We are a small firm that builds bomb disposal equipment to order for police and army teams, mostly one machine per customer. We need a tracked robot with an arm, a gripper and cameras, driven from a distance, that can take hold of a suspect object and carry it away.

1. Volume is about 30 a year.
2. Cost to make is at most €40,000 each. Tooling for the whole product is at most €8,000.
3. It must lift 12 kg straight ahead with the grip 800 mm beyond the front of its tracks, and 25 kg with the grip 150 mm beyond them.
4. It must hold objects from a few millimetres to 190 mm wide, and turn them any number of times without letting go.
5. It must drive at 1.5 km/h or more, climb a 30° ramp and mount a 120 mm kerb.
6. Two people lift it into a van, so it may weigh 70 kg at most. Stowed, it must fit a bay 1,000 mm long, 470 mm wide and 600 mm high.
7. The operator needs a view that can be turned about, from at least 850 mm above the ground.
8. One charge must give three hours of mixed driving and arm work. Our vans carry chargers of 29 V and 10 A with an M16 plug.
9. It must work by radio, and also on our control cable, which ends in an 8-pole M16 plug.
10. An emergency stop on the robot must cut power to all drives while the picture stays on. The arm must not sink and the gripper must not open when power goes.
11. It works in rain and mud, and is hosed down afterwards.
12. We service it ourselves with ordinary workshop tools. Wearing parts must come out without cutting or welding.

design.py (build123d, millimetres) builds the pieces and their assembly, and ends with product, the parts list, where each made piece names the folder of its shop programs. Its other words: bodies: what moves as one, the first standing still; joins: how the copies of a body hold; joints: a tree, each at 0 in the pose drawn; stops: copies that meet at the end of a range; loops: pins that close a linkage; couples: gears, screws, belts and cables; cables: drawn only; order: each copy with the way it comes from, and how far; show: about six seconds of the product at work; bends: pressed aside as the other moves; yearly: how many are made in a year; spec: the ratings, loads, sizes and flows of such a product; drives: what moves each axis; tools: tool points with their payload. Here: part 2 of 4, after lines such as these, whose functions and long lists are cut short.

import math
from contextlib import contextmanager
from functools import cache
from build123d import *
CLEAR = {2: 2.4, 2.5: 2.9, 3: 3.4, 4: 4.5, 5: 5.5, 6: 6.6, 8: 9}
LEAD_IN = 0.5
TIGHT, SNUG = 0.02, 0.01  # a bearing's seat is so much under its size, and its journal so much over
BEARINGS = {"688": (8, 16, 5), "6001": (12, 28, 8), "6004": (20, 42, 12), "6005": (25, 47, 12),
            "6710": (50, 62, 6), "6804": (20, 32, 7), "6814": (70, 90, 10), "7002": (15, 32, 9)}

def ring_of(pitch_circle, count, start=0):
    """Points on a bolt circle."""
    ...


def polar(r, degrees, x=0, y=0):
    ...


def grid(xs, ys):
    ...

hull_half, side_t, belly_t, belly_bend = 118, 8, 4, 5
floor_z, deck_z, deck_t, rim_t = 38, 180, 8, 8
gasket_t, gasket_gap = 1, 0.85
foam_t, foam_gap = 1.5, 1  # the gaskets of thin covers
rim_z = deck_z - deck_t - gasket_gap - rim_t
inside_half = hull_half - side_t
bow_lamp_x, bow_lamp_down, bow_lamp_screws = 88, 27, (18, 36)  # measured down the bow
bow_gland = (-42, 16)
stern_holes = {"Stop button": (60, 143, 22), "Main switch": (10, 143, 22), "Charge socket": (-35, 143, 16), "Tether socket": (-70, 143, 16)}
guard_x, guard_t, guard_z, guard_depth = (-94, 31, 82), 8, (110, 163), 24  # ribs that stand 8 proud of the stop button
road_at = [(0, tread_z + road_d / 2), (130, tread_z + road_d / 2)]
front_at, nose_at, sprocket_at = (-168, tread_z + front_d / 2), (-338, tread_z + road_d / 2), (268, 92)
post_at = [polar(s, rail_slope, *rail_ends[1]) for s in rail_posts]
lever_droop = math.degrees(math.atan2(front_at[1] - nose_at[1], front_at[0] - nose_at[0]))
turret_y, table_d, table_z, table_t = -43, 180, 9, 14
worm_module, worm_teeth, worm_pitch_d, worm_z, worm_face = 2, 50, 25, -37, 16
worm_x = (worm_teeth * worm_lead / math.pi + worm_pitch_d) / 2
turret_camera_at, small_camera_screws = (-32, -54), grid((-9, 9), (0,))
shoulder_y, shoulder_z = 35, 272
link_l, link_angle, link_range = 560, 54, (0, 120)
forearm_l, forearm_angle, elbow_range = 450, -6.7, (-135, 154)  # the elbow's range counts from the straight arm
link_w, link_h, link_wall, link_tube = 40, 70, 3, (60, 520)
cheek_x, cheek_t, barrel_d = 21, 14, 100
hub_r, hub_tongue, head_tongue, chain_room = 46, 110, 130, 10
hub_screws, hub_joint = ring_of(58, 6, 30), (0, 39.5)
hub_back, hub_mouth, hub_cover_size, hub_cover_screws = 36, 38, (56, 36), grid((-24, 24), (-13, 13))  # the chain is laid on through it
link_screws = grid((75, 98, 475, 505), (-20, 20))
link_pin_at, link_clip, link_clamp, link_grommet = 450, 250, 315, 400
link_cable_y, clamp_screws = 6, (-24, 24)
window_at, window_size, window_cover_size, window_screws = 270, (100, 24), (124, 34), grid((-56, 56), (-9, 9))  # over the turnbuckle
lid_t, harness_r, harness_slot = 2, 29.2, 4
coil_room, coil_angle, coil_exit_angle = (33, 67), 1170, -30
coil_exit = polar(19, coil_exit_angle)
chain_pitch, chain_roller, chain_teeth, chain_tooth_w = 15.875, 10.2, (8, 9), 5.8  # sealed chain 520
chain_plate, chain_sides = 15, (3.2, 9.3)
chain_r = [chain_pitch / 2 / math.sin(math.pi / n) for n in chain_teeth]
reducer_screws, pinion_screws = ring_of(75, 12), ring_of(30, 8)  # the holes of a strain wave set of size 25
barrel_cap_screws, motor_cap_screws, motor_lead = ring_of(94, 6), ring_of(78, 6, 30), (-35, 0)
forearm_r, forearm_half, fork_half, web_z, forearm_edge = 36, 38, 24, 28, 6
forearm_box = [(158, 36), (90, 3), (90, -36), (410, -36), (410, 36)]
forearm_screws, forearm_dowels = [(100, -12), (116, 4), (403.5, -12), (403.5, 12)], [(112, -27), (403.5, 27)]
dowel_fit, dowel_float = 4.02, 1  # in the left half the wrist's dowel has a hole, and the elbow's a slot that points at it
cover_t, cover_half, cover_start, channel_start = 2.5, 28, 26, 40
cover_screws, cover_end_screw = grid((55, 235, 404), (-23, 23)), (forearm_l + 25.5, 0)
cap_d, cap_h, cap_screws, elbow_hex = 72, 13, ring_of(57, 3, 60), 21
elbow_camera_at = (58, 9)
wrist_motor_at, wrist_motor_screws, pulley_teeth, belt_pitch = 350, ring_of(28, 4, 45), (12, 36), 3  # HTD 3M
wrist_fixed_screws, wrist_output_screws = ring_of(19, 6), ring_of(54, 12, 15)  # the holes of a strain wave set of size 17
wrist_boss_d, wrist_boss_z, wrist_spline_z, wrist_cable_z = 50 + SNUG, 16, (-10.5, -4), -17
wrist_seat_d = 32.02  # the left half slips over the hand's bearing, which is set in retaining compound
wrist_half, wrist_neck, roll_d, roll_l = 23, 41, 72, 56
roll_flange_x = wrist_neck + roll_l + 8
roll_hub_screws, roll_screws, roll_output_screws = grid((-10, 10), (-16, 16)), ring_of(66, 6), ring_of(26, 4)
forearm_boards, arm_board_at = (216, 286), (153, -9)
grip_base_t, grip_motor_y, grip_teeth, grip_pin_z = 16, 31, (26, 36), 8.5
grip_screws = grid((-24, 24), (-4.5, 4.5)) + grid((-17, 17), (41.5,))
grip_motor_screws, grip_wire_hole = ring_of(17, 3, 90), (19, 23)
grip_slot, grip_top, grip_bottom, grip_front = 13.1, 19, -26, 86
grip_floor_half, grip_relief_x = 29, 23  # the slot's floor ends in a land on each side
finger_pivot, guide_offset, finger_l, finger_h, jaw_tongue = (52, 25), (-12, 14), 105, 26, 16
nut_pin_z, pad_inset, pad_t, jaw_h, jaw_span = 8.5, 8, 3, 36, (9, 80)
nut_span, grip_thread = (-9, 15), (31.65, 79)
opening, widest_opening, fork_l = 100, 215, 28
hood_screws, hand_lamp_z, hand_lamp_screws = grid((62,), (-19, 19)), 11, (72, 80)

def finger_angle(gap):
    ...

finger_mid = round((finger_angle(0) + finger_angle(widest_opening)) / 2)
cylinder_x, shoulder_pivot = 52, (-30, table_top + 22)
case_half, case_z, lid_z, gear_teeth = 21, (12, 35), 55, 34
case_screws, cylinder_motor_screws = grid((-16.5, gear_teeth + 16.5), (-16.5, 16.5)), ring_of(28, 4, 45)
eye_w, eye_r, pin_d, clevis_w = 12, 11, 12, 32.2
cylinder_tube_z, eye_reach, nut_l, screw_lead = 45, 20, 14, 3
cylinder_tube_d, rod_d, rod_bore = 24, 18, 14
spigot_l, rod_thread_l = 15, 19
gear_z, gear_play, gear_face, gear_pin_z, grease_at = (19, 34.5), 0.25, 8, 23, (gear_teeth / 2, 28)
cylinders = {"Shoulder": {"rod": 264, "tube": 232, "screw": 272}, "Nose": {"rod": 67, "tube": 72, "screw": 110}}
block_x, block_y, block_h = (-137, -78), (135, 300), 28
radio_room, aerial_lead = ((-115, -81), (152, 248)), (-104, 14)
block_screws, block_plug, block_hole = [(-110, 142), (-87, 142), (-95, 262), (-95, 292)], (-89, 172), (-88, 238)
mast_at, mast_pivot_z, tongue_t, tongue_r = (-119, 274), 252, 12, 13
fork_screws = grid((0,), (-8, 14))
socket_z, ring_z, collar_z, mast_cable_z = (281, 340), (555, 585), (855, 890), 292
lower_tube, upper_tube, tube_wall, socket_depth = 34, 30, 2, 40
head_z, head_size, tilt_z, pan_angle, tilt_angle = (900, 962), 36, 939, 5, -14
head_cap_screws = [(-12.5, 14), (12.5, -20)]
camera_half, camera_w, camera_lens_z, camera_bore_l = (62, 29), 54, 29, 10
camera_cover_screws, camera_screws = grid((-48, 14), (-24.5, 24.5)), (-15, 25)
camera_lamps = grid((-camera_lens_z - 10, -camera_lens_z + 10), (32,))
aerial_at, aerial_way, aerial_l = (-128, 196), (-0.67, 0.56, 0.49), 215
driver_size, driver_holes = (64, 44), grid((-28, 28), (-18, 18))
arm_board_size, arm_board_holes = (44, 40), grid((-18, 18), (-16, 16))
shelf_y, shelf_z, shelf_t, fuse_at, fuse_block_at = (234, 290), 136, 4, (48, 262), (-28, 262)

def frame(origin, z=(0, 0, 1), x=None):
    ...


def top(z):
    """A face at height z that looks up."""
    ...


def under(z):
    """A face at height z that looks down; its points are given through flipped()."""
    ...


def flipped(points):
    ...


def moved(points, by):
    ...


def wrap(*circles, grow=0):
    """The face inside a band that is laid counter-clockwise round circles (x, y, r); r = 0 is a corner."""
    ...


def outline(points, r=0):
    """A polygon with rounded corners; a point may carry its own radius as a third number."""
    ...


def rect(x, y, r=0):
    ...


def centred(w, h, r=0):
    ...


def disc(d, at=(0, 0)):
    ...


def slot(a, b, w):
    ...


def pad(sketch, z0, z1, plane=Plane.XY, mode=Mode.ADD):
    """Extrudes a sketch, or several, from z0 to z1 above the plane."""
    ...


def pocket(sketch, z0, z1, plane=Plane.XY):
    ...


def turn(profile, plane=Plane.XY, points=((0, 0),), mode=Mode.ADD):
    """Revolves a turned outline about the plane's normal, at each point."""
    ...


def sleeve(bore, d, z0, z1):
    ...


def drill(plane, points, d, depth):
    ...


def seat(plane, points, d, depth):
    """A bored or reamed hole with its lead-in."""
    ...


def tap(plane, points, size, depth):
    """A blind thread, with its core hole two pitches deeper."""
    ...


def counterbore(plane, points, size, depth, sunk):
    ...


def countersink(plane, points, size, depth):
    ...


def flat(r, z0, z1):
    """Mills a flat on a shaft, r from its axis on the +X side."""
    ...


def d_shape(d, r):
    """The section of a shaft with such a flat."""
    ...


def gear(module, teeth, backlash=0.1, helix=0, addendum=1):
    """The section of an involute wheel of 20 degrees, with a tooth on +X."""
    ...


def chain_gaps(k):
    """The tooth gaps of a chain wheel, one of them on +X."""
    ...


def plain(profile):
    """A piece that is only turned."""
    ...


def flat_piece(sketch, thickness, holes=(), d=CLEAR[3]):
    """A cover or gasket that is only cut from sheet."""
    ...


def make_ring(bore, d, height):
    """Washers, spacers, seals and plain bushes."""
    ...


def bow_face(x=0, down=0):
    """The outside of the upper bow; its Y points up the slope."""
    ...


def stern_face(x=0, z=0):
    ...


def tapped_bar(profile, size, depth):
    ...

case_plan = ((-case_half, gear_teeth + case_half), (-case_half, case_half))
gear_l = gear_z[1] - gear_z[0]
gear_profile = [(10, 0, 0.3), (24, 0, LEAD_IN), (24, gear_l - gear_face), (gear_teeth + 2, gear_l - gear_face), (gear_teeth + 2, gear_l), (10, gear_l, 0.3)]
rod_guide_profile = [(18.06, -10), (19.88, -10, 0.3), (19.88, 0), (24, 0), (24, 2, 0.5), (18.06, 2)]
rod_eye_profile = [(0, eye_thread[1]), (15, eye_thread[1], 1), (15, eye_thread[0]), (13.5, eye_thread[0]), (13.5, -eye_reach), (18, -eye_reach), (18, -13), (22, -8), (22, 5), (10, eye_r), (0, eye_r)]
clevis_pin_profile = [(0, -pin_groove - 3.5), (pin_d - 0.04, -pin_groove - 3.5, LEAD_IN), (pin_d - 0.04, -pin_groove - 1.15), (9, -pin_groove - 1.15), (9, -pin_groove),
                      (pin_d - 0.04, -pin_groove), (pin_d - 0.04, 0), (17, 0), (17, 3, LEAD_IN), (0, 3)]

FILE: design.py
def make_gear_case():
    with BuildPart() as p:
        pad(rect(*case_plan, 5), *case_z)
        pad(outline([(-eye_r, case_z[0], 0), (-eye_r, -eye_r), (eye_r, -eye_r), (eye_r, case_z[0], 0)], eye_r), -eye_w / 2, eye_w / 2, Plane.YZ)
        pocket(disc(gear_teeth + 3.5) + disc(gear_teeth + 3.5, (gear_teeth, 0)), 18, case_z[1])
        drill(Plane.XZ.offset(case_half), [grease_at], 4, case_half)
        drill(top(18), [(0, 0)], 24.2, 3)
        seat(Plane.YZ.offset(eye_w / 2), [(0, 0)], 14, eye_w)
        counterbore(under(case_z[0]), case_screws, 3, case_z[1] - case_z[0], 4)
    return p.part


def make_gear_lid():
    with BuildPart() as p:
        pad(rect(*case_plan, 5), case_z[1], lid_z)
        drill(top(lid_z), [(0, 0)], 17, lid_z - case_z[1])
        drill(top(lid_z), [(gear_teeth, 0)], 18, lid_z - case_z[1])
        drill(under(case_z[1]), [(0, 0)], 28.2, gear_z[1] + gear_play + 4 - case_z[1])
        seat(top(lid_z), [(0, 0)], 24.1, lid_z - cylinder_tube_z)
        drill(top(lid_z), [(gear_teeth, 0)], 36.4, 14)
        countersink(under(case_z[1]), moved(cylinder_motor_screws, (gear_teeth, 0)), 3, 6)
        tap(under(case_z[1]), case_screws, 3, 8)
    return p.part


def make_cylinder_gear():
    with BuildPart() as p:
        turn(gear_profile)
        pocket(disc(gear_teeth + 4) - gear(1, gear_teeth), gear_l - gear_face, gear_l)
        drill(Plane.YZ.offset(12), [(0, gear_pin_z - gear_z[0])], 4, 24)
    return p.part


def make_lead_screw(end):
    """Tr12x3, cut on a bar of 15 that keeps a collar and a full journal below the thread; the thread is drawn plain"""
    with BuildPart() as p:
        turn([(0, 15.5), (10, 15.5, 0.3), (10, gear_z[1]), (15, gear_z[1]), (15, cylinder_tube_z, LEAD_IN), (12, cylinder_tube_z), (12, end, 1), (0, end)])
        drill(Plane.YZ.offset(5), [(0, gear_pin_z)], 4, 10)
    return p.part


def make_lead_nut():
    return plain([(12.1, 0), (19.6, 0, 0.5), (19.6, nut_l), (15, nut_l), (15, nut_l + spigot_l, 0.5), (12.1, nut_l + spigot_l)])


def make_cylinder_tube(name):
    return make_ring(cylinder_tube_d - 2 * tube_wall, cylinder_tube_d, cylinders[name]["tube"])


def rod_profile(name):
    return sleeve(rod_bore, rod_d, 0, cylinders[name]["rod"])


def make_cylinder_rod(name):
    with BuildPart() as p:
        turn(rod_profile(name))
        drill(under(0), [(0, 0)], 15, rod_thread_l)
        drill(top(cylinders[name]["rod"]), [(0, 0)], 15, rod_thread_l)
    return p.part


def make_rod_guide():
    return plain(rod_guide_profile)


def make_rod_eye():
    with BuildPart() as p:
        turn(rod_eye_profile)
        pocket([rect((eye_w / 2, 20), (-20, 20)), rect((-20, -eye_w / 2), (-20, 20))], -17, eye_r)
        seat(Plane.YZ.offset(eye_w / 2), [(0, 0)], 14, eye_w)
    return p.part


def make_clevis_pin():
    return plain(clevis_pin_profile)


# ======================================================== Lower link

link_half, tongue_z, tongue_half = link_w / 2, link_w / 2 - link_wall - 0.1, link_h / 2 - link_wall - 0.1
trunnion = [(49.98, 14, LEAD_IN), (49.98, link_half), (70 + SNUG, link_half, LEAD_IN), (70 + SNUG, 34), (75, 34), (75, 36)]
spline_z = (41, 66, 76)  # the flexspline's boss, and both faces of the circular spline
needle_seat = 46.96  # R6, as a drawn cup wants it in light metal
reducer_barrel_profile = [(needle_seat, 14, LEAD_IN), *trunnion, (barrel_d, 36, 1), (barrel_d, 78), (88, 78, LEAD_IN), (88, 72), (85, 72, LEAD_IN), (85, spline_z[1]), (68, spline_z[1]),
                          (68, 40), (42, 40), (42, 26), (needle_seat, 26)]
motor_barrel_profile = [(47 - TIGHT, 14, LEAD_IN), *trunnion, (86, 36, 1), (86, 66), (70, 66, LEAD_IN), (70, 41), (68, 41), (68, 40), (40, 40, LEAD_IN), (40, 27), (36, 27), (36, 26), (47 - TIGHT, 26)]
barrel_cap_profile = [(0, 82), (83, 82), (83, 76.2), (87.96, 76.2, LEAD_IN), (87.96, 78), (barrel_d, 78), (barrel_d, 85, 1.5), (0, 85)]
motor_cap_profile = [(16.03, 64, 0.3), (69.96, 64, LEAD_IN), (69.96, 66), (86, 66), (86, 76, 1.5), (24, 76), (24, 70), (13, 70), (13, 69), (16.03, 69)]
pinion_tip, wheel_tip = (round(2 * r + 5) for r in chain_r)
tooth_half, journal_d = chain_tooth_w / 2, 25 + SNUG
pinion_journals = [{"d": journal_d, "from": -26, "to": -14}, {"d": 40, "from": chain_room + 1, "to": spline_z[0]}]
elbow_journals = [{"d": journal_d, "from": a, "to": b} for a, b in ((-wrist_half, -11), (11, wrist_half))]
chain_pinion_profile = [(10, -26), (journal_d, -26, LEAD_IN), (journal_d, -14), (29, -14), (29, -chain_room), (24, -chain_room), (24, -tooth_half), (pinion_tip, -tooth_half), (pinion_tip, tooth_half),
                        (24, tooth_half), (24, chain_room + 1), (40, chain_room + 1), (40, spline_z[0], LEAD_IN), (19.98, spline_z[0]), (19.98, 44, LEAD_IN), (10, 44)]
rotor_end, wave_z = spline_z[2] - 0.2, spline_z[2] - 12
rotor_shaft_profile = [(0, -73), (8 + SNUG / 2, -73, 0.3), (8 + SNUG / 2, -64), (10.5, -64), (10.5, -62), (29.96, -62, LEAD_IN), (29.96, -43), (10.5, -43), (10.5, -38), (7.98, -38), (7.98, rotor_end, LEAD_IN), (0, rotor_end)]
eye_inner, eye_outer = cylinder_x - eye_w / 2 - 0.1, cylinder_x + eye_w / 2 + 0.1
link_pin_profile = [(0, -link_half - 3), (22, -link_half - 3, LEAD_IN), (22, -link_half), (15.98, -link_half), (15.98, eye_inner - 2, 1), (pin_d - 0.04, eye_inner - 2),
                    (pin_d - 0.04, eye_outer, LEAD_IN), (0, eye_outer)]
link_spacer_profile = [(16.2, link_half), (22, link_half), (22, 38), (19, 41), (19, eye_inner), (16.2, eye_inner)]
shaft_end = [(wheel_tip, tooth_half), (28, tooth_half, 0.8), (28, 11), (journal_d, 11), (journal_d, wrist_half), (24.4, wrist_half), (24.4, 37.5, 1), (0, 37.5)]
elbow_shaft_profile = [(d, -z, *more) for d, z, *more in shaft_end[::-1]] + shaft_end


def link_bar():
    with BuildPart() as p:
        pad(centred(link_h, link_w, 3), *link_tube, Plane.YZ)
        pocket(centred(link_h - 2 * link_wall, link_w - 2 * link_wall), *link_tube, Plane.YZ)
    return p.part


def window_face():
    return frame((window_at, link_h / 2, 0), (0, 1, 0))


def make_link_tube():
    with BuildPart() as p:
        add(link_bar())
        drill(top(link_half), link_screws, CLEAR[5], link_w)
        drill(top(link_half), [(link_pin_at, 0)], 16, link_w)
        drill(top(link_half), [(link_clip, link_cable_y - 10), *grid((link_clamp,), clamp_screws)], 3, link_wall)
        drill(top(link_half), [(link_grommet, link_cable_y)], 16, link_wall)
        pocket(centred(*window_size, 7), -link_wall, 0, window_face())  # the chain's ends are joined and its turnbuckle is set through it
        drill(window_face(), window_screws, 3, link_wall)
    return p.part


def make_window_cover(thickness=lid_t):
    return flat_piece(centred(*window_cover_size, 4), thickness, window_screws)


def make_window_gasket():
    return make_window_cover(foam_t)


def hub_face():
    return frame((-hub_back, 0, 0), (-1, 0, 0))


def make_hub_cover(thickness=lid_t):
    return flat_piece(centred(*hub_cover_size, 3), thickness, hub_cover_screws)


def make_hub_gasket():
    return make_hub_cover(foam_t)


def tongue_reliefs(x, way):
    """They let the tube's end come up to the shoulder at x."""
    return [slot((x + way * 3.5, s * tongue_half), (x + way * 3.5, s * link_h), 7) for s in (-1, 1)]


def make_hub_half():
    """Two of them, face to face, close the lower end of the link."""
    x, y = hub_joint
    with BuildPart() as p:
        pad(wrap((0, 0, hub_r), (link_tube[0], -link_h / 2, 0), (link_tube[0], link_h / 2, 0)), 0, link_half)
        pocket(rect((-hub_r, -hub_back), (-hub_r, hub_r)), 0, link_half)
        pad(outline([(link_tube[0], -tongue_half, 0), (hub_tongue, -tongue_half), (hub_tongue, tongue_half), (link_tube[0], tongue_half, 0)], 5), chain_room, tongue_z)
        pocket(tongue_reliefs(link_tube[0], 1), chain_room, tongue_z)
        pocket(wrap((0, 0, 33), (hub_tongue, 0, 29.5)), 0, chain_room)
        pocket(rect((-hub_r, 0), (-hub_mouth / 2, hub_mouth / 2)), 0, chain_room)
        tap(hub_face(), [(u, v) for u, v in hub_cover_screws if v < 0], 3, 6)
        seat(top(link_half), [(0, 0)], 50, link_half - chain_room)
        drill(top(link_half), hub_screws, 5, link_half)
        drill(top(tongue_z), link_screws[:4], 5, tongue_z - chain_room)
        counterbore(top(link_half), [(x, y)], 5, link_half, 6)
        tap(under(0), [(x, y)], 5, 13)
    return p.part


def make_head_half():
    """Two of them close the upper end and carry the elbow's bearings; the origin is the elbow."""
    neck = link_tube[1] - link_l
    with BuildPart() as p:
        pad(outline([(neck, -link_h / 2, 0), (link_h / 2, -link_h / 2), (link_h / 2, link_h / 2), (neck, link_h / 2, 0)], link_h / 2), 0, link_half)
        pad(disc(link_h - 2), link_half, wrist_half)
        pad(outline([(neck, -tongue_half, 0), (neck, tongue_half, 0), (-head_tongue, tongue_half), (-head_tongue, -tongue_half)], 5), chain_room, tongue_z)
        pocket(tongue_reliefs(neck, -1), chain_room, tongue_z)
        pocket(slot((0, 0), (-head_tongue, 0), 63), 0, chain_room)
        drill(top(wrist_half), [(0, 0)], 42, wrist_half)
        seat(top(wrist_half), [(0, 0)], 47 - TIGHT, 12)
        pocket(slot((-harness_r, -harness_slot), (-harness_r, harness_slot), 7), 0, wrist_half)
        drill(top(tongue_z), moved(link_screws[4:], (-link_l, 0)), 5, tongue_z)
        drill(top(tongue_z), [(link_pin_at - link_l, 0)], 16, tongue_z)
    return p.part


def make_reducer_barrel():
    with BuildPart() as p:
        turn(reducer_barrel_profile)
        counterbore(top(40), hub_screws, 5, 20, 5)
        tap(top(spline_z[1]), reducer_screws, 4, 11)
        tap(top(78), barrel_cap_screws, 3, 7)
    return p.part


def make_motor_barrel():
    with BuildPart() as p:
        turn(motor_barrel_profile)
        counterbore(top(40), hub_screws, 5, 20, 5)
        pocket(slot((-16, 0), (motor_lead[0] - 1, 0), 8), 37.5, 66)  # the way of the brake's leads, under the stator and past it
        tap(top(66), motor_cap_screws, 3, 8)
    return p.part


def make_barrel_cap():
    with BuildPart() as p:
        turn(barrel_cap_profile)
        drill(top(85), barrel_cap_screws, CLEAR[3], 7)
    return p.part


def make_motor_cap():
    with BuildPart() as p:
        turn(motor_cap_profile)
        drill(top(76), motor_cap_screws, CLEAR[3], 10)
        drill(top(76), [motor_lead], 8, 12)  # for the leads of stator and brake
    return p.part


def make_elbow_reducer():
    """The circular spline of a bare strain wave set of size 25."""
    with BuildPart() as p:
        turn(sleeve(63.4, 84.96, *spline_z[1:]))
        drill(top(spline_z[2]), reducer_screws, CLEAR[4], 10)
    return p.part


def make_elbow_reducer_output():
    """The flexspline: a cup whose boss is screwed to the pinion."""
    z0, _, z1 = spline_z
    with BuildPart() as p:
        turn([(20, z0, LEAD_IN), (40, z0), (40, z0 + 2), (63.2, z0 + 2), (63.2, z1), (61.2, z1), (61.2, z0 + 3), (20, z0 + 3)])
        drill(top(z0 + 3), pinion_screws, CLEAR[6], 3)
    return p.part


def make_wave_generator():
    with BuildPart() as p:
        turn([(0, wave_z), (26, wave_z), (26, wave_z + 3), (61, wave_z + 3, LEAD_IN), (61, spline_z[2]), (0, spline_z[2])])
        pocket(d_shape(8, 3.5), wave_z, spline_z[2])
    return p.part


def make_chain_pinion():
    """It runs in a ball bearing and, on its hardened journal, in a needle bearing, each 20 from the chain."""
    with BuildPart() as p:
        turn(chain_pinion_profile)
        pocket(chain_gaps(0), -tooth_half, tooth_half)
        tap(top(spline_z[0]), pinion_screws, 6, 12)
    return p.part


def make_rotor_shaft():
    with BuildPart() as p:
        turn(rotor_shaft_profile)
        flat(3.48, wave_z, rotor_end)  # the wave generator is drawn against its end
        tap(top(rotor_end), [(0, 0)], 4, 9)
    return p.part


def make_stator():
    return plain([(44, 45), (48, 45), (48, 41.5), (66, 41.5), (66, 41), (69.94, 41), (69.94, 60), (66, 60), (66, 63), (48, 63), (48, 60), (44, 60)])


def make_brake():
    return plain([(8.6, 27), (39.94, 27), (39.94, 39.5), (20, 39.5), (20, 38.2), (32, 38.2), (32, 32.8), (8.6, 32.8)])


def make_motor_encoder():
    return plain([(15, 70), (23.94, 70), (23.94, 76), (0, 76), (0, 73.5), (15, 73.5)])


def make_chain():
    """With the turnbuckle in its upper run. Its plates are drawn as two bands"""
    wheels = [(0, 0, chain_r[0]), (link_l, 0, chain_r[1])]
    pinion_step, wheel_step = (360 // n for n in chain_teeth)
    on_wheel = [a for a in (forearm_angle - link_angle + wheel_step * n for n in range(-9, 9)) if abs(a) < 90 + wheel_step / 2]
    rollers = [polar(chain_r[0], a) for a in range(90, 271, pinion_step)] + [polar(chain_r[1], a, link_l) for a in on_wheel[1:-1]]
    for s, a in ((-1, on_wheel[0]), (1, on_wheel[-1])):
        start, end = Vector(0, s * chain_r[0]), Vector(link_l - chain_r[1] * math.radians(abs(a) - 90), s * chain_r[1])
        count = round((end - start).length / chain_pitch)
        rollers += [tuple(start + (end - start) * (k / count))[:2] for k in range(1, count + 1)]
    y, (inner, outer) = chain_r[0] + (chain_r[1] - chain_r[0]) * window_at / link_l, chain_sides
    with BuildPart() as p:
        for s in (-1, 1):
            pad(wrap(*wheels, grow=chain_plate / 2) - wrap(*wheels, grow=-chain_plate / 2), s * inner, s * outer)
        turn(sleeve(0, chain_roller, -inner, inner), points=rollers)
        pad(rect((window_at - 50, window_at + 50), (y - 7, y + 7)), -inner, inner)
        pocket(rect((window_at - 36, window_at + 36), (0, link_h)), -outer, outer)
        turn(sleeve(0, 10, window_at - 36, window_at + 36), Plane.YZ, [(y, 0)])
        pad(outline(moved(ring_of(16, 6, 30), (y, 0))), window_at - 22, window_at + 22, Plane.YZ)
    return p.part


def make_link_pin():
    with BuildPart() as p:
        turn(link_pin_profile)
        tap(top(eye_outer), [(0, 0)], 6, 13)
    return p.part


def make_link_spacer():
    return plain(link_spacer_profile)


def make_elbow_shaft():
    """The chain wheel is cut on the shaft itself; a hexagon at each end drives a half of the forearm."""
    with BuildPart() as p:
        add(tapped_bar(elbow_shaft_profile, 8, 17))
        pocket(chain_gaps(1), -tooth_half, tooth_half)
        for s in (-1, 1):
            pocket(disc(30) - outline(ring_of((elbow_hex - 0.04) * 1.1547, 6)), s * wrist_half, s * 37.5)
    return p.part


def make_cable_clip():
    with BuildPart() as p:
        pad(rect((-6, 8), (0, 1.2)), -6, 6, Plane.YZ)
        turn(sleeve(6.4, 10.4, -6, 6), Plane.YZ, [(10, 5.2)])
        drill(top(1.2), [(0, 0)], CLEAR[3], 1.2)
    return p.part


def make_cable_clamp():
    """A saddle across the side of the link, which takes the pull of the harness loop."""
    with BuildPart() as p:
        pad(centred(22, link_h - 8, 4), 0, 11)
        turn(sleeve(0, 6, -11, 11), Plane.YZ, [(link_cable_y, 5.2)], Mode.SUBTRACT)
        pocket(rect((-11, 11), (link_cable_y - 2.5, link_cable_y + 2.5)), 0, 5.2)
        drill(top(11), grid((0,), clamp_screws), CLEAR[3], 11)
    return p.part


def make_oval_sleeve():
    ends = (0, -harness_slot), (0, harness_slot)
    with BuildPart() as p:
        pad(slot(*ends, 7.2) - slot(*ends, 5.6), 0, wrist_half - chain_room)
    return p.part


def make_cable_boot():
    """A sealed, angled feed-through, in which the round harness goes over into the flat one."""
    with BuildPart() as p:
        turn([(0, -link_wall - 1.5), (20, -link_wall - 1.5), (20, -link_wall), (16, -link_wall), (16, 0), (20, 0), (20, 10, 3), (0, 10)])
        turn(sleeve(0, 9, -18, -5), Plane.YZ, [(0, 5.2)])
    return p.part


def make_slit_sleeve():
    return flat_piece(disc(9.2) - slot((0, -2.7), (0, 2.7), 2.1), 6)


def make_grommet(bore, hole, wall):
    rim = hole + 4
    return plain([(bore, -wall - 1.5), (rim, -wall - 1.5), (rim, -wall), (hole, -wall), (hole, 0), (rim, 0), (rim, 1.5), (bore, 1.5)])


# ======================================================== Forearm: two milled halves

cap_profile = [(0, cap_h - 3), (48, cap_h - 3), (48, 0), (cap_d, 0, 1), (cap_d, cap_h, 1.5), (0, cap_h)]
channel_half, wrist_room, coil_z = 19, 20.5, 32
wrist_shaft_profile = [(0, wrist_spline_z[0]), (7.98, wrist_spline_z[0], LEAD_IN), (7.98, wrist_spline_z[1]), (9.5, wrist_spline_z[1]), (9.5, web_z - 8.1), (7.98, web_z - 8.1), (7.98, 37, LEAD_IN), (0, 37)]


def forearm_shell():
    """What both halves have, as the right one; z = 0 is the seam."""
    with BuildPart() as p:
        pad(slot((0, 0), (forearm_l, 0), 2 * forearm_r), fork_half, forearm_half)
        chamfer(p.edges().group_by(Axis.Z)[-1], forearm_edge)
        pad(outline(forearm_box), 0, fork_half)
        pad(disc(31), wrist_half, fork_half)
        pocket(outline([(127, -32), (397, -32), (397, 32), (168, 32), (168, 14, 3), (127, 14)], 7), 0, fork_half)
        pocket(rect((channel_start, forearm_l), (-channel_half, channel_half), 7), web_z, forearm_half)
        pocket(outline(ring_of(elbow_hex * 1.1547, 6)), wrist_half, forearm_half)
        pocket(rect((174, 200), (-9, 9), 7), fork_half, web_z)
        tap(top(forearm_half), cover_screws, 3, 7)
    return p.part


def make_right_forearm():
    wrist = (forearm_l, 0)
    with BuildPart() as p:
        add(forearm_shell())
        turn([(0, wrist_boss_z), (wrist_boss_d, wrist_boss_z, LEAD_IN), (wrist_boss_d, wrist_half), (54, wrist_half), (54, fork_half), (0, fork_half)], points=[wrist])
        pocket(disc(2 * wrist_room, wrist), web_z, forearm_half)
        # The flat harness winds round the elbow here, leaves through a sleeve, and runs under the cap to the channel
        turn(sleeve(*coil_room, fork_half, coil_z), mode=Mode.SUBTRACT)
        drill(top(forearm_half), [coil_exit], 9, forearm_half - coil_z)
        pocket(slot((18, 8), (channel_start + 10, 8), 9), 34, forearm_half)
        drill(top(forearm_half), cap_screws, 3, forearm_half - coil_z)
        tap(top(forearm_half), [cover_end_screw], 3, 7)
        drill(top(web_z), [(wrist_motor_at, 0)], 18, 4)
        countersink(top(web_z), moved(wrist_motor_screws, (wrist_motor_at, 0)), 3, 4)
        drill(top(web_z), [wrist], 10, web_z - wrist_boss_z)
        drill(top(web_z), moved(wrist_fixed_screws, wrist), 5, web_z - wrist_boss_z)
        tap(under(0), flipped(forearm_screws), 4, 14)
        drill(under(0), flipped(forearm_dowels), 3.98, 7)
    return p.part


def forearm_board_holes():
    return [p for x in forearm_boards for p in moved(driver_holes, (x, 0))] + moved(arm_board_holes, arm_board_at)


def make_left_forearm():
    face, (rear, front) = under(-forearm_half), (Vector(*p) for p in forearm_dowels)
    slot_ends = [tuple(rear + (front - rear).normalized() * s * dowel_float / 2)[:2] for s in (-1, 1)]
    with BuildPart() as p:
        add(mirror(forearm_shell(), Plane.XY, mode=Mode.PRIVATE))
        pad(rect((forearm_l - 30, forearm_l), (-channel_half, channel_half)), -33, -web_z)
        pocket(rect((forearm_l - 60, forearm_l - channel_half), (-channel_half, channel_half), 7), -33, -web_z)
        drill(top(-fork_half), [(forearm_l, 0)], 27, 14)
        seat(top(-fork_half), [(forearm_l, 0)], wrist_seat_d, 7)
        pocket(rect((368, 394), (-9, 9), 7), -web_z, -fork_half)
        tap(face, cap_screws + moved([(-x, y) for x, y in cap_screws], (forearm_l, 0)), 3, 7)
        drill(top(0), forearm_screws, CLEAR[4], web_z)
        drill(top(0), forearm_dowels[1:], dowel_fit, 7)
        pocket(slot(*slot_ends, dowel_fit), -7, 0)
        drill(top(-fork_half), [(x, y) for x, y in forearm_board_holes() if abs(y) < channel_half], 3, forearm_half - fork_half)
        tap(top(-fork_half), [(x, y) for x, y in forearm_board_holes() if abs(y) > channel_half], 3, 5)
    return p.part


def cover_plan(side):
    """The right cover is round at the wrist; the left one ends at the wrist's cap."""
    if side == "left":
        return rect((cover_start, forearm_l - cover_start), (-cover_half, cover_half))
    return wrap((cover_start, -cover_half, 0), (forearm_l, 0, forearm_r - forearm_edge), (cover_start, cover_half, 0))


def make_right_cover():
    return flat_piece(cover_plan("right") - disc(cap_d + 1), cover_t, [*cover_screws, cover_end_screw])


def make_right_gasket():
    """It lies under both cover and cap."""
    return flat_piece(cover_plan("right") + disc(cap_d - 2) - disc(48), foam_t, [*cover_screws, cover_end_screw, *cap_screws])


def make_left_gasket():
    (x, y), wrist = elbow_camera_at, (forearm_l, 0)
    sheet = cover_plan("left") + disc(cap_d - 2) + disc(cap_d - 2, wrist) - disc(48) - disc(48, wrist) - slot((x + 13, y), (x + 31, y), 8)
    return flat_piece(sheet, foam_t, [*cover_screws, *cap_screws, *moved([(-u, v) for u, v in cap_screws], wrist)])


def make_left_cover():
    x, y = elbow_camera_at
    with BuildPart() as p:
        pad(cover_plan("left") - disc(cap_d + 1) - disc(cap_d + 1, (forearm_l, 0)), 0, cover_t)
        drill(top(cover_t), cover_screws, CLEAR[3], cover_t)
        drill(top(cover_t), moved(small_camera_screws, (x + 22, y)), CLEAR[3], cover_t)
        drill(top(cover_t), [(x + 22, y)], 6, cover_t)
    return p.part


def make_joint_cap():
    with BuildPart() as p:
        turn(cap_profile)
        counterbore(top(cap_h), cap_screws, 3, cap_h, 3.5)
    return p.part


def make_pulley(teeth, bore, flanged):
    d = teeth * belt_pitch / math.pi - 0.76
    with BuildPart() as p:
        turn(sleeve(0, d, 0, 8.2))
        turn(sleeve(0, 2, 0, 8.2), points=ring_of(d - 0.4, teeth, 180 / teeth), mode=Mode.SUBTRACT)
        for z in (0, 7.4) if flanged else ():
            turn(sleeve(0, d + 4, z, z + 0.8))
        pocket(d_shape(bore + 0.04, bore / 2 - 0.48), 0, 8.2)
    return p.part


def make_wrist_belt():
    wheels = [(x, 0, (n * belt_pitch / math.pi - 0.76) / 2) for x, n in zip((wrist_motor_at, forearm_l), pulley_teeth)]
    with BuildPart() as p:
        pad(wrap(*wheels, grow=1.3) - wrap(*wheels), 1.1, 7.1)
    return p.part


def make_wrist_reducer():
    """The flexspline of a bare strain wave set of size 17; its boss is screwed to the forearm."""
    z, z0 = wrist_boss_z, wrist_spline_z[0]
    with BuildPart() as p:
        turn([(10, z), (27.2, z), (27.2, z - 1.6), (43.4, z - 1.6), (43.4, z0), (41.8, z0), (41.8, z - 2.4), (10, z - 2.4)])
        drill(top(z), wrist_fixed_screws, CLEAR[5], 2.4)
    return p.part


def make_wrist_reducer_output():
    """The circular spline, which turns the hand."""
    with BuildPart() as p:
        turn(sleeve(43.6, 60, *wrist_spline_z))
        drill(top(wrist_spline_z[1]), wrist_output_screws, CLEAR[3], 6.5)
    return p.part


def make_wrist_reducer_input():
    """The wave generator."""
    with BuildPart() as p:
        turn(sleeve(0, 41.6, *wrist_spline_z))
        pocket(d_shape(8.02, 3.52), *wrist_spline_z)
    return p.part


def make_wrist_shaft():
    with BuildPart() as p:
        turn(wrist_shaft_profile)
        flat(3.5, *wrist_spline_z)
        flat(3.5, web_z + 1, 37)
    return p.part


def make_elbow_camera():
    """It is screwed on by its side, and looks along +X."""
    with BuildPart() as p:
        pad(rect((-20, 20), (-40, 8), 4), 0, 32)
        pocket(rect((-36, -12), (4, 28), 2), 14, 20, Plane.YZ)
        turn([(0, 14), (14, 14), (14, 17), (0, 18)], Plane.YZ, [(-24, 16)])
        drill(under(0), small_camera_screws, 3, 7)
    return p.part


def ahead(x):
    """A face at X = x that looks forward; its points are (-Z, Y)."""
    return Plane(origin=(x, 0, 0), x_dir=(0, 0, -1), z_dir=(1, 0, 0))


def behind(x):
    """A face at X = x that looks back; its points are (Z, Y)."""
    return Plane(origin=(x, 0, 0), x_dir=(0, 0, 1), z_dir=(-1, 0, 0))


def above(y):
    """A face at Y = y that looks up; its points are (X, -Z)."""
    return Plane(origin=(0, y, 0), x_dir=(1, 0, 0), z_dir=(0, 1, 0))


def below(y):
    """A face at Y = y that looks down; its points are (X, Z)."""
    return Plane(origin=(0, y, 0), x_dir=(1, 0, 0), z_dir=(0, -1, 0))


roll_housing_profile = [(0, 0), (roll_d, 0, 3), (roll_d, roll_l), (60, roll_l, LEAD_IN), (60, 5), (0, 5)]
grip_screw_profile = [(0, 6.1), (8, 6.1), (8, 7), (grip_teeth[1] + 2, 7), (grip_teeth[1] + 2, 15.5), (8, 15.5), (8, 29), (6.2, 29), (6.2, grip_thread[0]), (8, grip_thread[0]), (8, grip_thread[1], LEAD_IN), (0, grip_thread[1])]
grip_pinion_profile = [(6, 6.4, 0.3), (14, 6.4), (14, 10.5), (grip_teeth[0] + 2, 10.5), (grip_teeth[0] + 2, 15.5), (6, 15.5, 0.3)]
guide_pivot = (finger_pivot[0] + guide_offset[0], finger_pivot[1] + guide_offset[1])
crank_angle, crank_r = -90 - finger_mid, finger_pivot[1] - nut_pin_z


def nut_x(gap):
    return finger_pivot[0] + crank_r * math.tan(math.radians(finger_angle(gap) - finger_mid))


nut_stroke = nut_x(widest_opening) - finger_pivot[0] + 0.3
grip_travel = [round(nut_x(gap) - nut_x(opening), 2) for gap in (0.2, widest_opening)]


def make_wrist_hub():
    with BuildPart() as p:
        pad(wrap((0, 0, 35), (wrist_neck, -30, 0), (wrist_neck, 30, 0)), -wrist_half, wrist_half)
        turn([(0, -31), (20 + SNUG, -31, LEAD_IN), (20 + SNUG, -fork_half), (23, -fork_half), (23, -wrist_half), (0, -wrist_half)])
        drill(top(wrist_half), [(0, 0)], 60.04, wrist_half - wrist_spline_z[0])
        seat(top(wrist_half), [(0, 0)], 62, BEARINGS["6710"][2])
        drill(top(wrist_spline_z[0]), [(0, 0)], 46, 1)
        tap(top(wrist_spline_z[0]), wrist_output_screws, 3, 7)
        tap(ahead(wrist_neck), roll_hub_screws, 4, 8)
        # The harness comes in through the trunnion and runs forward under the reducer
        drill(under(-31), [(0, 0)], 13, 18)
        drill(ahead(wrist_neck), [(-wrist_cable_z, 0)], 7, wrist_neck)
    return p.part


def make_roll_housing():
    with BuildPart() as p:
        turn(roll_housing_profile)
        countersink(top(5), roll_hub_screws, 4, 5)
        drill(top(5), [(9.5, 0)], 22, 5)
        tap(top(roll_l), roll_screws, 3, 8)
    return p.part


def make_roll_actuator():
    with BuildPart() as p:
        turn([(13, -48), (59.96, -48, 1), (59.96, 0), (roll_d, 0), (roll_d, 4), (44.2, 4), (44.2, -6), (13, -6)])
        drill(top(4), roll_screws, CLEAR[3], 4)
    return p.part


def make_roll_flange():
    with BuildPart() as p:
        turn(sleeve(13, 44, -5.9, 8))
        drill(top(8), roll_output_screws, 4, 10)
    return p.part


def make_slip_ring():
    return plain([(0, -30), (12.94, -30), (12.94, -7), (6.1, -7), (6.1, -15), (0, -15)])


def make_slip_ring_rotor():
    return plain([(0, -14.9), (6, -14.9), (6, -5), (12.94, -5), (12.94, 0), (0, 0)])


grip_face = ((-28, 28), (-23, 49))


def make_gripper_base():
    with BuildPart() as p:
        pad(rect(*grip_face, 6), 0, grip_base_t, ahead(0))
        pocket([disc(grip_teeth[1] + 4), disc(grip_teeth[0] + 4, (0, grip_motor_y))], 6, grip_base_t, ahead(0))
        countersink(ahead(6), roll_output_screws, 4, 6)
        tap(ahead(grip_base_t), grip_screws, 4, 10)
        pocket(slot((0, 0), grip_wire_hole, 6), 0, 3.5, ahead(0))
        drill(ahead(grip_base_t), [grip_wire_hole], 4.5, grip_base_t)
    return p.part

def make_gripper_body():
    x0 = grip_base_t
    half = [(x0, 28, 0), (x0 + 8, 28, 7), (guide_pivot[0] - 6, 47, 7), (58, 47, 7), (grip_front, 25, 4)]
    pivots = [(x, s * z) for x, z in (finger_pivot, guide_pivot) for s in (-1, 1)]
    with BuildPart() as p:
        pad(outline(half + [(x, -z, r) for x, z, r in half[::-1]]), grip_bottom, grip_top, above(0))
        pad(outline([(-28, grip_top, 0), (28, grip_top, 0), (28, grip_face[1][1]), (-28, grip_face[1][1])], 6), x0, x0 + 6, ahead(0))
        pocket(rect((28, 100), (-grip_slot, grip_slot)), -50, 50)
        pocket([rect((s * grip_floor_half, s * 60), (-grip_slot, grip_slot), 7.5) for s in (-1, 1)], grip_relief_x, 28, ahead(0))
        pocket([slot((finger_pivot[0] - nut_stroke, s * nut_pin_z), (finger_pivot[0] + nut_stroke, s * nut_pin_z), 5.1) for s in (-1, 1)], grip_bottom, grip_top, above(0))
        drill(above(grip_top), [(grip_front - 4, 0)], 3.5, grip_top - grip_bottom)  # for the lamps' leads
        drill(above(grip_top), pivots, 5.98, grip_top - grip_bottom)
        drill(above(grip_top), hood_screws, 3, grip_top - grip_slot)
        drill(below(grip_bottom), grid(hand_lamp_screws, (-hand_lamp_z, hand_lamp_z)), 3, -grip_bottom - grip_slot)
        drill(behind(x0), [(0, 0)], 21.2, 3.5)
        drill(behind(x0), [(0, 0)], 10, 12)
        drill(behind(x0), [(0, grip_motor_y)], 10, 6)
        counterbore(behind(x0), moved(grip_motor_screws, (0, grip_motor_y)), 2, 6, 2.5)
        drill(behind(x0), grip_screws, CLEAR[4], 13)
        drill(ahead(x0 + 6), [grip_wire_hole], 4.5, 6)
    return p.part


def make_gripper_screw():
    """An M8 spindle with the gear as its head."""
    with BuildPart() as p:
        turn(grip_screw_profile)
        pocket(disc(grip_teeth[1] + 4) - gear(1, grip_teeth[1]), 7, 15.5)
    return p.part


def make_gripper_pinion():
    with BuildPart() as p:
        turn(grip_pinion_profile)
        pocket(disc(grip_teeth[0] + 4) - gear(1, grip_teeth[0]), 10.5, 15.5)
        drill(Plane.YZ.offset(7), [(0, grip_pin_z)], 2, 14)
    return p.part


def make_gripper_nut():
    with BuildPart() as p:
        pad(rect(nut_span, (-13, 13), 4), -jaw_tongue / 2, jaw_tongue / 2, above(0))
        drill(ahead(nut_span[1]), [(0, 0)], 8, nut_span[1] - nut_span[0])
        drill(above(jaw_tongue / 2), grid((0,), (-nut_pin_z, nut_pin_z)), 4.98, jaw_tongue)
    return p.part


def make_finger_link(crank=True):
    """Forked at the jaw; the driven one has a slotted crank, which is forked round the nut."""
    h, gap = finger_h / 2, jaw_tongue / 2 + 0.1
    with BuildPart() as p:
        pad(slot((0, 0), (finger_l, 0), 11), -h, h)
        if crank:
            pad(wrap((0, 0, 5.5), (*polar(17.7, crank_angle), 7)), -h, h)
            fillet(p.edges().filter_by(Axis.Z).sort_by_distance(polar(7, crank_angle / 2))[0], 4.5)
            pocket(slot(polar(crank_r - 0.5, crank_angle), polar(30, crank_angle), 5.1), -h, h)
            pocket(rect((-40, 12), (-gap, gap)), -30, 30, Plane.XZ)
        pocket(rect((finger_l - fork_l, finger_l + 20), (-gap, gap)), -30, 30, Plane.XZ)
        drill(top(h), [(0, 0), (finger_l, 0)], 6.03, finger_h)
    return p.part


def make_guide_link():
    return make_finger_link(False)


def jaw_face(inset=0):
    x0, x1 = jaw_span
    r = jaw_h / 2 - inset
    return outline([(x0 + inset, -r, 5), (x1 - inset, -r, r), (x1 - inset, r, r), (x0 + inset, r, 5)])


def make_jaw():
    """The origin is the driven link's pin; Y points away from the other jaw."""
    back = pad_t - pad_inset
    with BuildPart() as p:
        pad(jaw_face(), -back - 8, -back, Plane.XZ)
        pad(wrap((0, 0, -back), (40, back, 0), (40, back + 8, 0), (*guide_offset, 6)), -jaw_tongue / 2, jaw_tongue / 2)
        drill(top(jaw_tongue / 2), [(0, 0), guide_offset], 5.98, jaw_tongue)
    return p.part


def make_jaw_pad():
    with BuildPart() as p:
        pad(jaw_face(1), 0, pad_t)
    return p.part


hood_span, hood_half, hand_lens_y, hand_leds = (grip_base_t + 6, grip_front), 25, 33, grid((-16, 16), (39,))


def make_hood():
    """It covers the gripper's motor and holds its camera."""
    (x0, x1), y1, w = hood_span, grip_face[1][1], hood_half - 2.5
    boss = hood_screws[0][0]
    half = [(x0 - 10, w, 0), (boss - 7, w), (boss - 7, 14), (boss + 7, 14), (boss + 7, w), (x1 - 3, w)]
    with BuildPart() as p:
        pad(outline([(x0, -hood_half, 0), (x1, -hood_half), (x1, hood_half), (x0, hood_half, 0)], 4), grip_top, y1, above(0))
        pocket(outline(half + [(x, -z, *r) for x, z, *r in half[::-1]], 4.2), grip_top, y1 - 2.5, above(0))
        counterbore(above(y1), hood_screws, 3, y1 - grip_top, 5)
        for s in (-1, 1):
            pocket(rect((x1 - 40, x1 - 8), (grip_top + 5, y1 - 7), 4), s * (hood_half - 1), s * hood_half)
        drill(ahead(x1), [(0, hand_lens_y)], 12, 3)
        drill(ahead(x1), hand_leds, 5, 3)
    return p.part


def make_hand_camera():
    with BuildPart() as p:
        pad(centred(22, 22, 2), -9, 0)
        turn([(0, 0), (11.94, 0), (11.94, 4.5), (9, 4.5), (9, 3.5), (0, 4)])
    return p.part


def make_led():
    with BuildPart() as p:
        turn([(0, 0), (5.8, 0), (5.8, 1), (5, 1), (5, 6.6), (3.6, 7.9), (1.8, 8.45), (0, 8.6)])
        pad([rect((x, x + 0.5), (-0.25, 0.25)) for x in (-1.5, 1)], -4, 0)
    return p.part


def make_hand_lamp():
    with BuildPart() as p:
        pad(rect((-9, 9), (-14, 0), 3), 58, grip_front, ahead(0))
        drill(ahead(grip_front), grid((-4.5, 4.5), (-7,)), 7, 1.5)
        drill(above(0), grid(hand_lamp_screws, (0,)), CLEAR[3], 14)
    return p.part


# ======================================================== Mast and its camera

fork_z, fork_w = deck_z + block_h, 34
stop_pin, lock_pin, fork_top = (tongue_r + 2.5, 9), (0, 16), 25
folded_lock, fork_y, fork_gap = (-lock_pin[1], 0), (-24, 23), tongue_t / 2 + 1
hinge_flange, spring_t, spring_cone, spring_count = -fork_w / 2 - 2.5, 0.8, 0.35, 4
hinge_sleeve_profile = [(8.2, hinge_flange), (21, hinge_flange, LEAD_IN), (21, hinge_flange + 2), (17.96, hinge_flange + 2), (17.96, -fork_gap), (11.96, -fork_gap),
                        (11.96, fork_gap - 0.5, LEAD_IN), (8.2, fork_gap - 0.5)]
socket_profile = [(0, -tongue_r), (2 * 15, -tongue_r), (2 * 15, socket_z[0] - mast_pivot_z), (44, socket_z[0] - mast_pivot_z, 2), (44, socket_z[1] - mast_pivot_z, 1),
                  (lower_tube + 0.1, socket_z[1] - mast_pivot_z, LEAD_IN), (lower_tube + 0.1, socket_z[1] - mast_pivot_z - socket_depth), (28, socket_z[1] - mast_pivot_z - socket_depth),
                  (28, socket_z[0] - mast_pivot_z + 4), (0, socket_z[0] - mast_pivot_z + 4)]
lower_bore, upper_bore = lower_tube - 2 * tube_wall - 0.1, upper_tube - 2 * tube_wall - 0.1
ring_h, collar_h = ring_z[1] - ring_z[0], collar_z[1] - collar_z[0]
coupler_profile = [(20, -25), (lower_bore, -25, 1), (lower_bore, 0), (37, 0, 1), (37, ring_h, 1), (upper_bore, ring_h), (upper_bore, ring_h + 25, 1), (20, ring_h + 25)]
collar_profile = [(20, -20), (upper_bore, -20, 1), (upper_bore, 0), (37, 0, 1), (37, collar_h, 2), (26, collar_h, LEAD_IN), (26, collar_h - 30), (20, collar_h - 30)]
lens_ring_profile = [(34, 0), (38, 0), (38, -3), (41.9, -3), (41.9, 0), (48, 0), (48, 8, 1), (42, 8), (34, 2)]


def make_mast_block():
    """It holds the radio; z = 0 is the deck."""
    with BuildPart() as p:
        pad(rect(block_x, block_y, 6), gasket_gap, block_h)
        chamfer(p.edges().group_by(Axis.Z)[-1], 2)
        pocket(rect(*radio_room, 7), 0, block_h - 5)
        counterbore(top(block_h), block_screws, 5, block_h, 10)
        counterbore(under(0), flipped(moved(fork_screws, mast_at)), 6, block_h, 10)
        drill(top(block_h), [block_plug], 16, 5)
        tap(frame((aerial_at[0], block_y[1], aerial_at[1] - deck_z), (0, 1, 0)), [(0, 0)], 8, 8)
        drill(frame((aerial_lead[0], block_y[1], aerial_lead[1]), (0, 1, 0)), [(0, 0)], 6, 55)
    return p.part


def make_mast_gasket():
    with BuildPart() as p:
        pad(rect((-hull_half, block_x[1]), block_y, 6), 0, gasket_t)
        pocket(rect(*radio_room, 7), 0, gasket_t)
        drill(top(gasket_t), block_screws, CLEAR[5], gasket_t)
    return p.part


def make_radio():
    with BuildPart() as p:
        pad(rect((-112, -97), (185, 240), 2), 2, block_h - 5)
    return p.part


def make_aerial():
    """A whip on a swivel foot; z = 0 is the face that it is screwed to."""
    way = Vector(aerial_way[0], -aerial_way[2], aerial_way[1])
    with BuildPart() as p:
        turn([(0, -6), (8, -6), (8, 0), (14, 0), (14, 8), (0, 8)])
        with Locations((0, 0, 12)):
            Sphere(8)
        turn([(0, 0), (11, 0), (11, 55), (7, 62), (6, aerial_l - 12), (8, aerial_l - 12), (8, aerial_l, 2), (0, aerial_l)], frame((0, 0, 12), way))
    return p.part


def make_mast_fork():
    """The origin is the pivot, which lies along X. The lock pin has a hole for the upright mast and one for the folded."""
    foot, (y0, y1), w = fork_z - mast_pivot_z, fork_y, fork_w / 2
    with BuildPart() as p:
        pad(outline([(y0, foot, 0), (y1, foot, 0), (y1, fork_top, 6), (y0, fork_top, 17)]), -w, w, Plane.YZ)
        pocket(rect((y0 - 2, y1 + 2), (-tongue_r, fork_top)), -fork_gap - 0.3, fork_gap, Plane.YZ)
        drill(Plane.YZ.offset(w), [(0, 0)], 8, w)
        drill(Plane.YZ.offset(0), [(0, 0)], 18, w)
        drill(Plane.YZ.offset(w), [lock_pin, folded_lock], 8.03, fork_w)
        drill(Plane.YZ.offset(w), [stop_pin], 4.98, fork_w)
        tap(under(foot), flipped(fork_screws), 6, 14)
    return p.part


def make_hinge_sleeve():
    """The mast turns on it. Disc springs push it on the friction washers with 3 kN, which hold 11 N m against the 9.5 of the level mast."""
    return plain(hinge_sleeve_profile)


def make_disc_spring():
    """Its cone is 0.6 high when free and 0.15 as it sits; it is drawn 0.2 into the screw's head"""
    return plain([(20, 0), (20, spring_t), (8.2, spring_t + spring_cone), (8.2, spring_cone)])


def make_lock_pin():
    """A thumb on its tip pushes it out. A sprung ball near the tip keeps it in; the ball is not drawn"""
    return plain([(0, -fork_w - 4), (7.96, -fork_w - 4, 1), (7.96, 0), (10, 0), (14, 1.5), (14, 3, 0.5), (0, 3)])


def make_mast_socket():
    neck = socket_z[0] - mast_pivot_z
    with BuildPart() as p:
        turn(socket_profile)
        pocket(disc(50), -tongue_r, neck)
        pad(outline([(-tongue_r, neck, 0), (-tongue_r, -tongue_r), (tongue_r, -tongue_r), (tongue_r, neck, 0)], tongue_r), -tongue_t / 2, tongue_t / 2, Plane.YZ)
        drill(Plane.YZ.offset(tongue_t / 2), [(0, 0)], 12, tongue_t)
        drill(Plane.YZ.offset(tongue_t / 2), [lock_pin], 8.03, tongue_t)
        drill(Plane.YZ.offset(22), [(0, mast_cable_z - mast_pivot_z)], 9, 12)
    return p.part


def make_lower_mast():
    return make_ring(lower_tube - 2 * tube_wall, lower_tube, ring_z[0] - socket_z[1] + socket_depth)


def make_upper_mast():
    return make_ring(upper_tube - 2 * tube_wall, upper_tube, collar_z[0] - ring_z[1])


def make_mast_coupler():
    return plain(coupler_profile)


def make_mast_collar():
    with BuildPart() as p:
        turn(collar_profile)
        drill(frame((0, 18.5, 0), (0, 1, 0)), [(0, -12), (0, -26)], 4, 8)
    return p.part


def make_camera_servo():
    return plain([(7, -30), (25.96, -30, 0.5), (25.96, 0), (22, 0), (22, 1), (14.1, 1), (14.1, -10), (7, -10)])


def make_camera_servo_shaft(length):
    with BuildPart() as p:
        turn(sleeve(7, 14, -9.9, length))
        flat(6.5, length - 8, length)
    return p.part


def make_mast_head():
    """The origin lies on the tilt axis, which is X."""
    h, low, high = head_size / 2, head_z[0] - tilt_z, head_z[1] - tilt_z
    with BuildPart() as p:
        pad(rect((-h, h), (low, high), 5), -h, h, Plane.YZ)
        seat(frame((-h, 0, 0), (-1, 0, 0)), [(0, 0)], 26, 30)
        drill(Plane.YZ.offset(h), [(0, 0)], 22, head_size)
        pocket(slot((0, -8), (0, -18), 8), -4, h, Plane.YZ)  # the cable's way from the pan axis to the back of the tilt servo
        tap(Plane.YZ.offset(h), head_cap_screws, 3, 7)
        seat(under(low), [(0, 0)], 14.02, 10)
        drill(under(low), [(0, 0)], 7, 20)
        drill(frame((0, h, 0), (0, 1, 0)), [(0, -low - 6)], 4, h)
        drill(frame((0, h, 0), (0, 1, 0)), [(-9, 0), (4, 0)], 4, h)
    return p.part


def make_head_cap():
    with BuildPart() as p:
        pad(rect((-16, 16), (-26, 20), 7), 0, 9)
        pocket(rect((-9, 9), (-23, 10), 5), 0, 7)
        drill(top(9), head_cap_screws, CLEAR[3], 9)
    return p.part


def camera_outline(inset=0):
    x, y = (s - inset for s in camera_half)
    return outline([(-x, -y, 12), (x, -y, 3), (x, y + 12, 3), (22 + inset, y + 12, 4), (22 + inset, y, 7.5), (-x, y, 12)])


def make_camera_case():
    """X looks forward, and Z is the tilt axis, from the side of the head outward."""
    x, y = camera_half
    with BuildPart() as p:
        pad(camera_outline(), 0, camera_w)
        pocket(outline([(4 - x, 9 - y), (x - 8, 9 - y), (x - 8, y + 8), (27, y + 8), (27, y - 9), (4 - x, y - 9)], 7.5), 8, camera_w)
        seat(under(0), [(0, 0)], 14.02, 8)
        tap(top(camera_w), camera_cover_screws, 3, 7)
        drill(below(-y), [(0, 4.5)], 4, y)
        drill(below(-y), grid(camera_screws, (camera_lens_z,)), CLEAR[3], 9)
        drill(ahead(x), [(-camera_lens_z, 0)], 34, camera_bore_l)
        drill(ahead(x), [(-camera_lens_z, 0)], 42, 5)
        drill(ahead(x), camera_lamps, 11, 16)
    return p.part


def make_camera_cover(thickness=lid_t):
    return flat_piece(camera_outline(1), thickness, camera_cover_screws)


def make_camera_gasket():
    return make_camera_cover(foam_t)


def make_lens_ring():
    return plain(lens_ring_profile)


def make_zoom_camera():
    with BuildPart() as p:
        pad(rect((-42, 38), (9 - camera_half[1], 19), 2), 12, 49)
        turn(sleeve(0, 30, 38, 52), ahead(0), [(-camera_lens_z, 0)])
        drill(below(9 - camera_half[1]), grid(camera_screws, (camera_lens_z,)), 3, 7)
    return p.part


def make_camera_lamp():
    return plain([(0, -12), (10.94, -12), (10.94, 0), (13, 0), (13, 2), (8, 4), (0, 4.5)])


# ======================================================== Where each copy stands, and the order of assembly

places, bodies, joins, joints, couples, loops, drives = {}, {"hull": []}, [], [], [], [], []
order = []
open_groups, ways_out = [order], []
X, Y, Z = (1, 0, 0), (0, 1, 0), (0, 0, 1)
OVER = Rot(180, 0, 0)


def at(origin, z=Z, x=None):
    return frame(origin, z, x).location


def point(place, *p):
    return [round(v, 3) for v in (place * Pos(*p)).position]


def direction(place, way=Z):
    return [round(v, 5) for v in (place * Pos(*way)).position - place.position]


def minus(way):
    return tuple(-v for v in way)


def stand(piece, body, place):
    places.setdefault(piece, []).append(place)
    name = f"{piece}-{len(places[piece])}"
    bodies.setdefault(body, []).append(name)
    return name


def step(names, place, way, travel):
    way = direction(place, way)
    if ways_out:
        open_groups[-1].extend({"put": [name], "path": [[round(v * travel, 3) for v in way], *ways_out]} for name in names)
    else:
        open_groups[-1].append({"put": names, "from": way, "travel": travel})


@contextmanager
def from_inside(*moves):
    """What is put here is first brought into the hull; the moves lead out of it."""
    ways_out.extend(moves)
    yield
    ways_out.clear()


def put(piece, body, place, way=Z, travel=60, **fixed_to):
    """One copy, brought from a direction in its own axes; press=, glue= or weld= name what it is joined to."""
    name = stand(piece, body, place)
    step([name], place, way, travel)
    for kind, others in fixed_to.items():
        joins.extend([name, other, kind] for other in ([others] if isinstance(others, str) else others))
    return name


def put_unit(parts, place, way=Z, travel=60):
    """The parts of a bought unit, each (piece, body), in one step."""
    names = [stand(piece, body, place) for piece, body in parts]
    step(names, place, way, travel)
    return names


def bearing(size, place, inner_body, outer_body, way=Z, shaft=None, housing=None, travel=60):
    inner, outer = put_unit([(f"Bearing {size} inner ring", inner_body), (f"Bearing {size} outer ring", outer_body)], place, way, travel)
    joins.extend([[ring, other, "press"] for ring, other in ((inner, shaft), (outer, housing)) if other])
    return inner, outer


def screws(kind, size, length, body, face, points):
    """Screws that bear on a face, at points of that face. Every thread is set in medium thread locker, which also seals those in the hull; it is not listed as a join"""
    place = face.location if isinstance(face, Plane) else face
    names = [stand(f"{kind} screw M{size:g}x{length}", body, place * Pos(*p)) for p in points]
    step(names, place, Z, length + size + 2)
    return names


def end_screw(size, length, body, face):
    """A button head screw on a large washer, in the end of a shaft."""
    put(f"Large washer M{size}", body, face, travel=10)
    screws("Button", size, length, body, face * Pos(0, 0, {4: 1, 6: 1.6, 8: 2}[size]), [(0, 0)])


def lay_on(piece, body, place, how, insert=None):
    """A belt or chain; insert: what it is moulded over."""
    if not insert:
        name = item = stand(piece, body, place)
    else:
        name, item = stand(piece, body, place), f"@{piece.lower()} {len(places[piece])}"
        joins.append([name, inner := stand(insert, body, place), "overmould"])
        open_groups[-1].append({"group": item[1:], "steps": [{"put": [inner]}, {"put": [name], "in_place": "poured"}]})
    open_groups[-1].append({"put": [item], "in_place": how})
    return name


def cover(piece, gasket, body, face, thickness, length, points):
    """A thin cover on its foam gasket, with M3 button head screws."""
    put(gasket, body, face * Pos(0, 0, (foam_gap - foam_t) / 2), travel=30)
    put(piece, body, face * Pos(0, 0, foam_gap), travel=30)
    screws("Button", 3, length, body, face * Pos(0, 0, foam_gap + thickness), points)


@contextmanager
def group(name, place, way=Z, travel=80, then=()):
    """What is put together on the bench and then brought as one; then: further moves on its way out."""
    open_groups.append([])
    yield
    steps = open_groups.pop()
    open_groups[-1].append({"group": name, "steps": steps})
    with from_inside(*then):
        step(["@" + name], place, way, travel)


def joint(name, on, moves, place, axis=Z, kind="hinge", **more):
    joints.append({"name": name, "type": kind, "on": on, "moves": moves, "at": point(place, 0, 0, 0), "axis": direction(place, axis), **more})


def arm_frame(y, z, angle):
    return at((0, y, z), minus(X), (0, -math.cos(math.radians(angle)), math.sin(math.radians(angle))))


def outward(s, x, y, z):
    return at((s * x, y, z), (s, 0, 0), Y)


WORLD, SIDES = Location(), {"right": -1, "left": 1}
DECK, TURRET = Pos(0, 0, deck_z), Pos(0, turret_y, deck_z)
NOSE = arm_frame(*front_at, -lever_droop)
LINK = arm_frame(shoulder_y, shoulder_z, link_angle)
FOREARM = arm_frame(*point(LINK, link_l, 0, 0)[1:], forearm_angle)
HAND = arm_frame(*point(FOREARM, forearm_l, 0, 0)[1:], 0)
GRIPPER = HAND * Pos(roll_flange_x, 0, 0)
WORM = TURRET * at((worm_x, 0, worm_z), minus(Y), X)
MAST = Pos(*mast_at, 0)
HEAD = MAST * Pos(0, 0, tilt_z) * Rot(0, 0, pan_angle)
CAMERA = HEAD * at((-head_size / 2 - 2, 0, 0), minus(X), minus(Y)) * Rot(0, 0, tilt_angle)


def lay_out_hull():
    belly = put("Belly", "hull", WORLD)
    sides = [put("Hull side", "hull", at((x, 0, 0), X, Y), (0, 0, s), weld=belly) for x, s in ((-hull_half, -1), (inside_half, 1))]
    put("Fuse shelf", "hull", Pos(0, 0, shelf_z), weld=sides)
    rim = put("Hull rim", "hull", Pos(0, 0, rim_z), weld=[belly, *sides])
    for x in guard_x:
        put("Stern guard", "hull", at((x, 0, 0), X, Y), X, weld=belly)
    for x in (-clevis_w / 2, eye_w / 2 + 0.1):
        put("Bow lug", "hull", at((x, 0, 0), X, Y), (-1, 0.5, 0), weld=[belly, rim])
    # Lamps, axles and posts are held by their screws; their "glue" is the sealant that they are bedded in
    for s in SIDES.values():
        face = bow_face(s * bow_lamp_x, bow_lamp_down).location
        put("Bow lamp", "hull", face, glue=belly)
        with from_inside((-s * 20, 100, 0), (0, 0, 120)):
            screws("Button", 4, 10, "hull", face * under(-belly_t).location, [(0, d) for d in bow_lamp_screws])
    put("Gland", "hull", bow_face(*bow_gland).location)
    for piece, (x, z, _) in stern_holes.items():
        put(piece, "hull", stern_face(x, z).location)
    for s, side in zip(SIDES.values(), sides):
        for centre in (*road_at, front_at):
            put("Stub axle", "hull", outward(s, hull_half, *centre), glue=side)
            with from_inside((-s * 30, 70, 0), (0, 0, 150)):
                end_screw(8, 16, "hull", outward(s, inside_half, *centre) * OVER)
        for centre in post_at:
            put("Rail post", "hull", outward(s, hull_half, *centre), glue=side)
            with from_inside((-s * 15, 0, 0), (0, 0, 80)):
                screws("Button", 8, 20, "hull", outward(s, inside_half, *centre) * OVER, [(0, 0)])
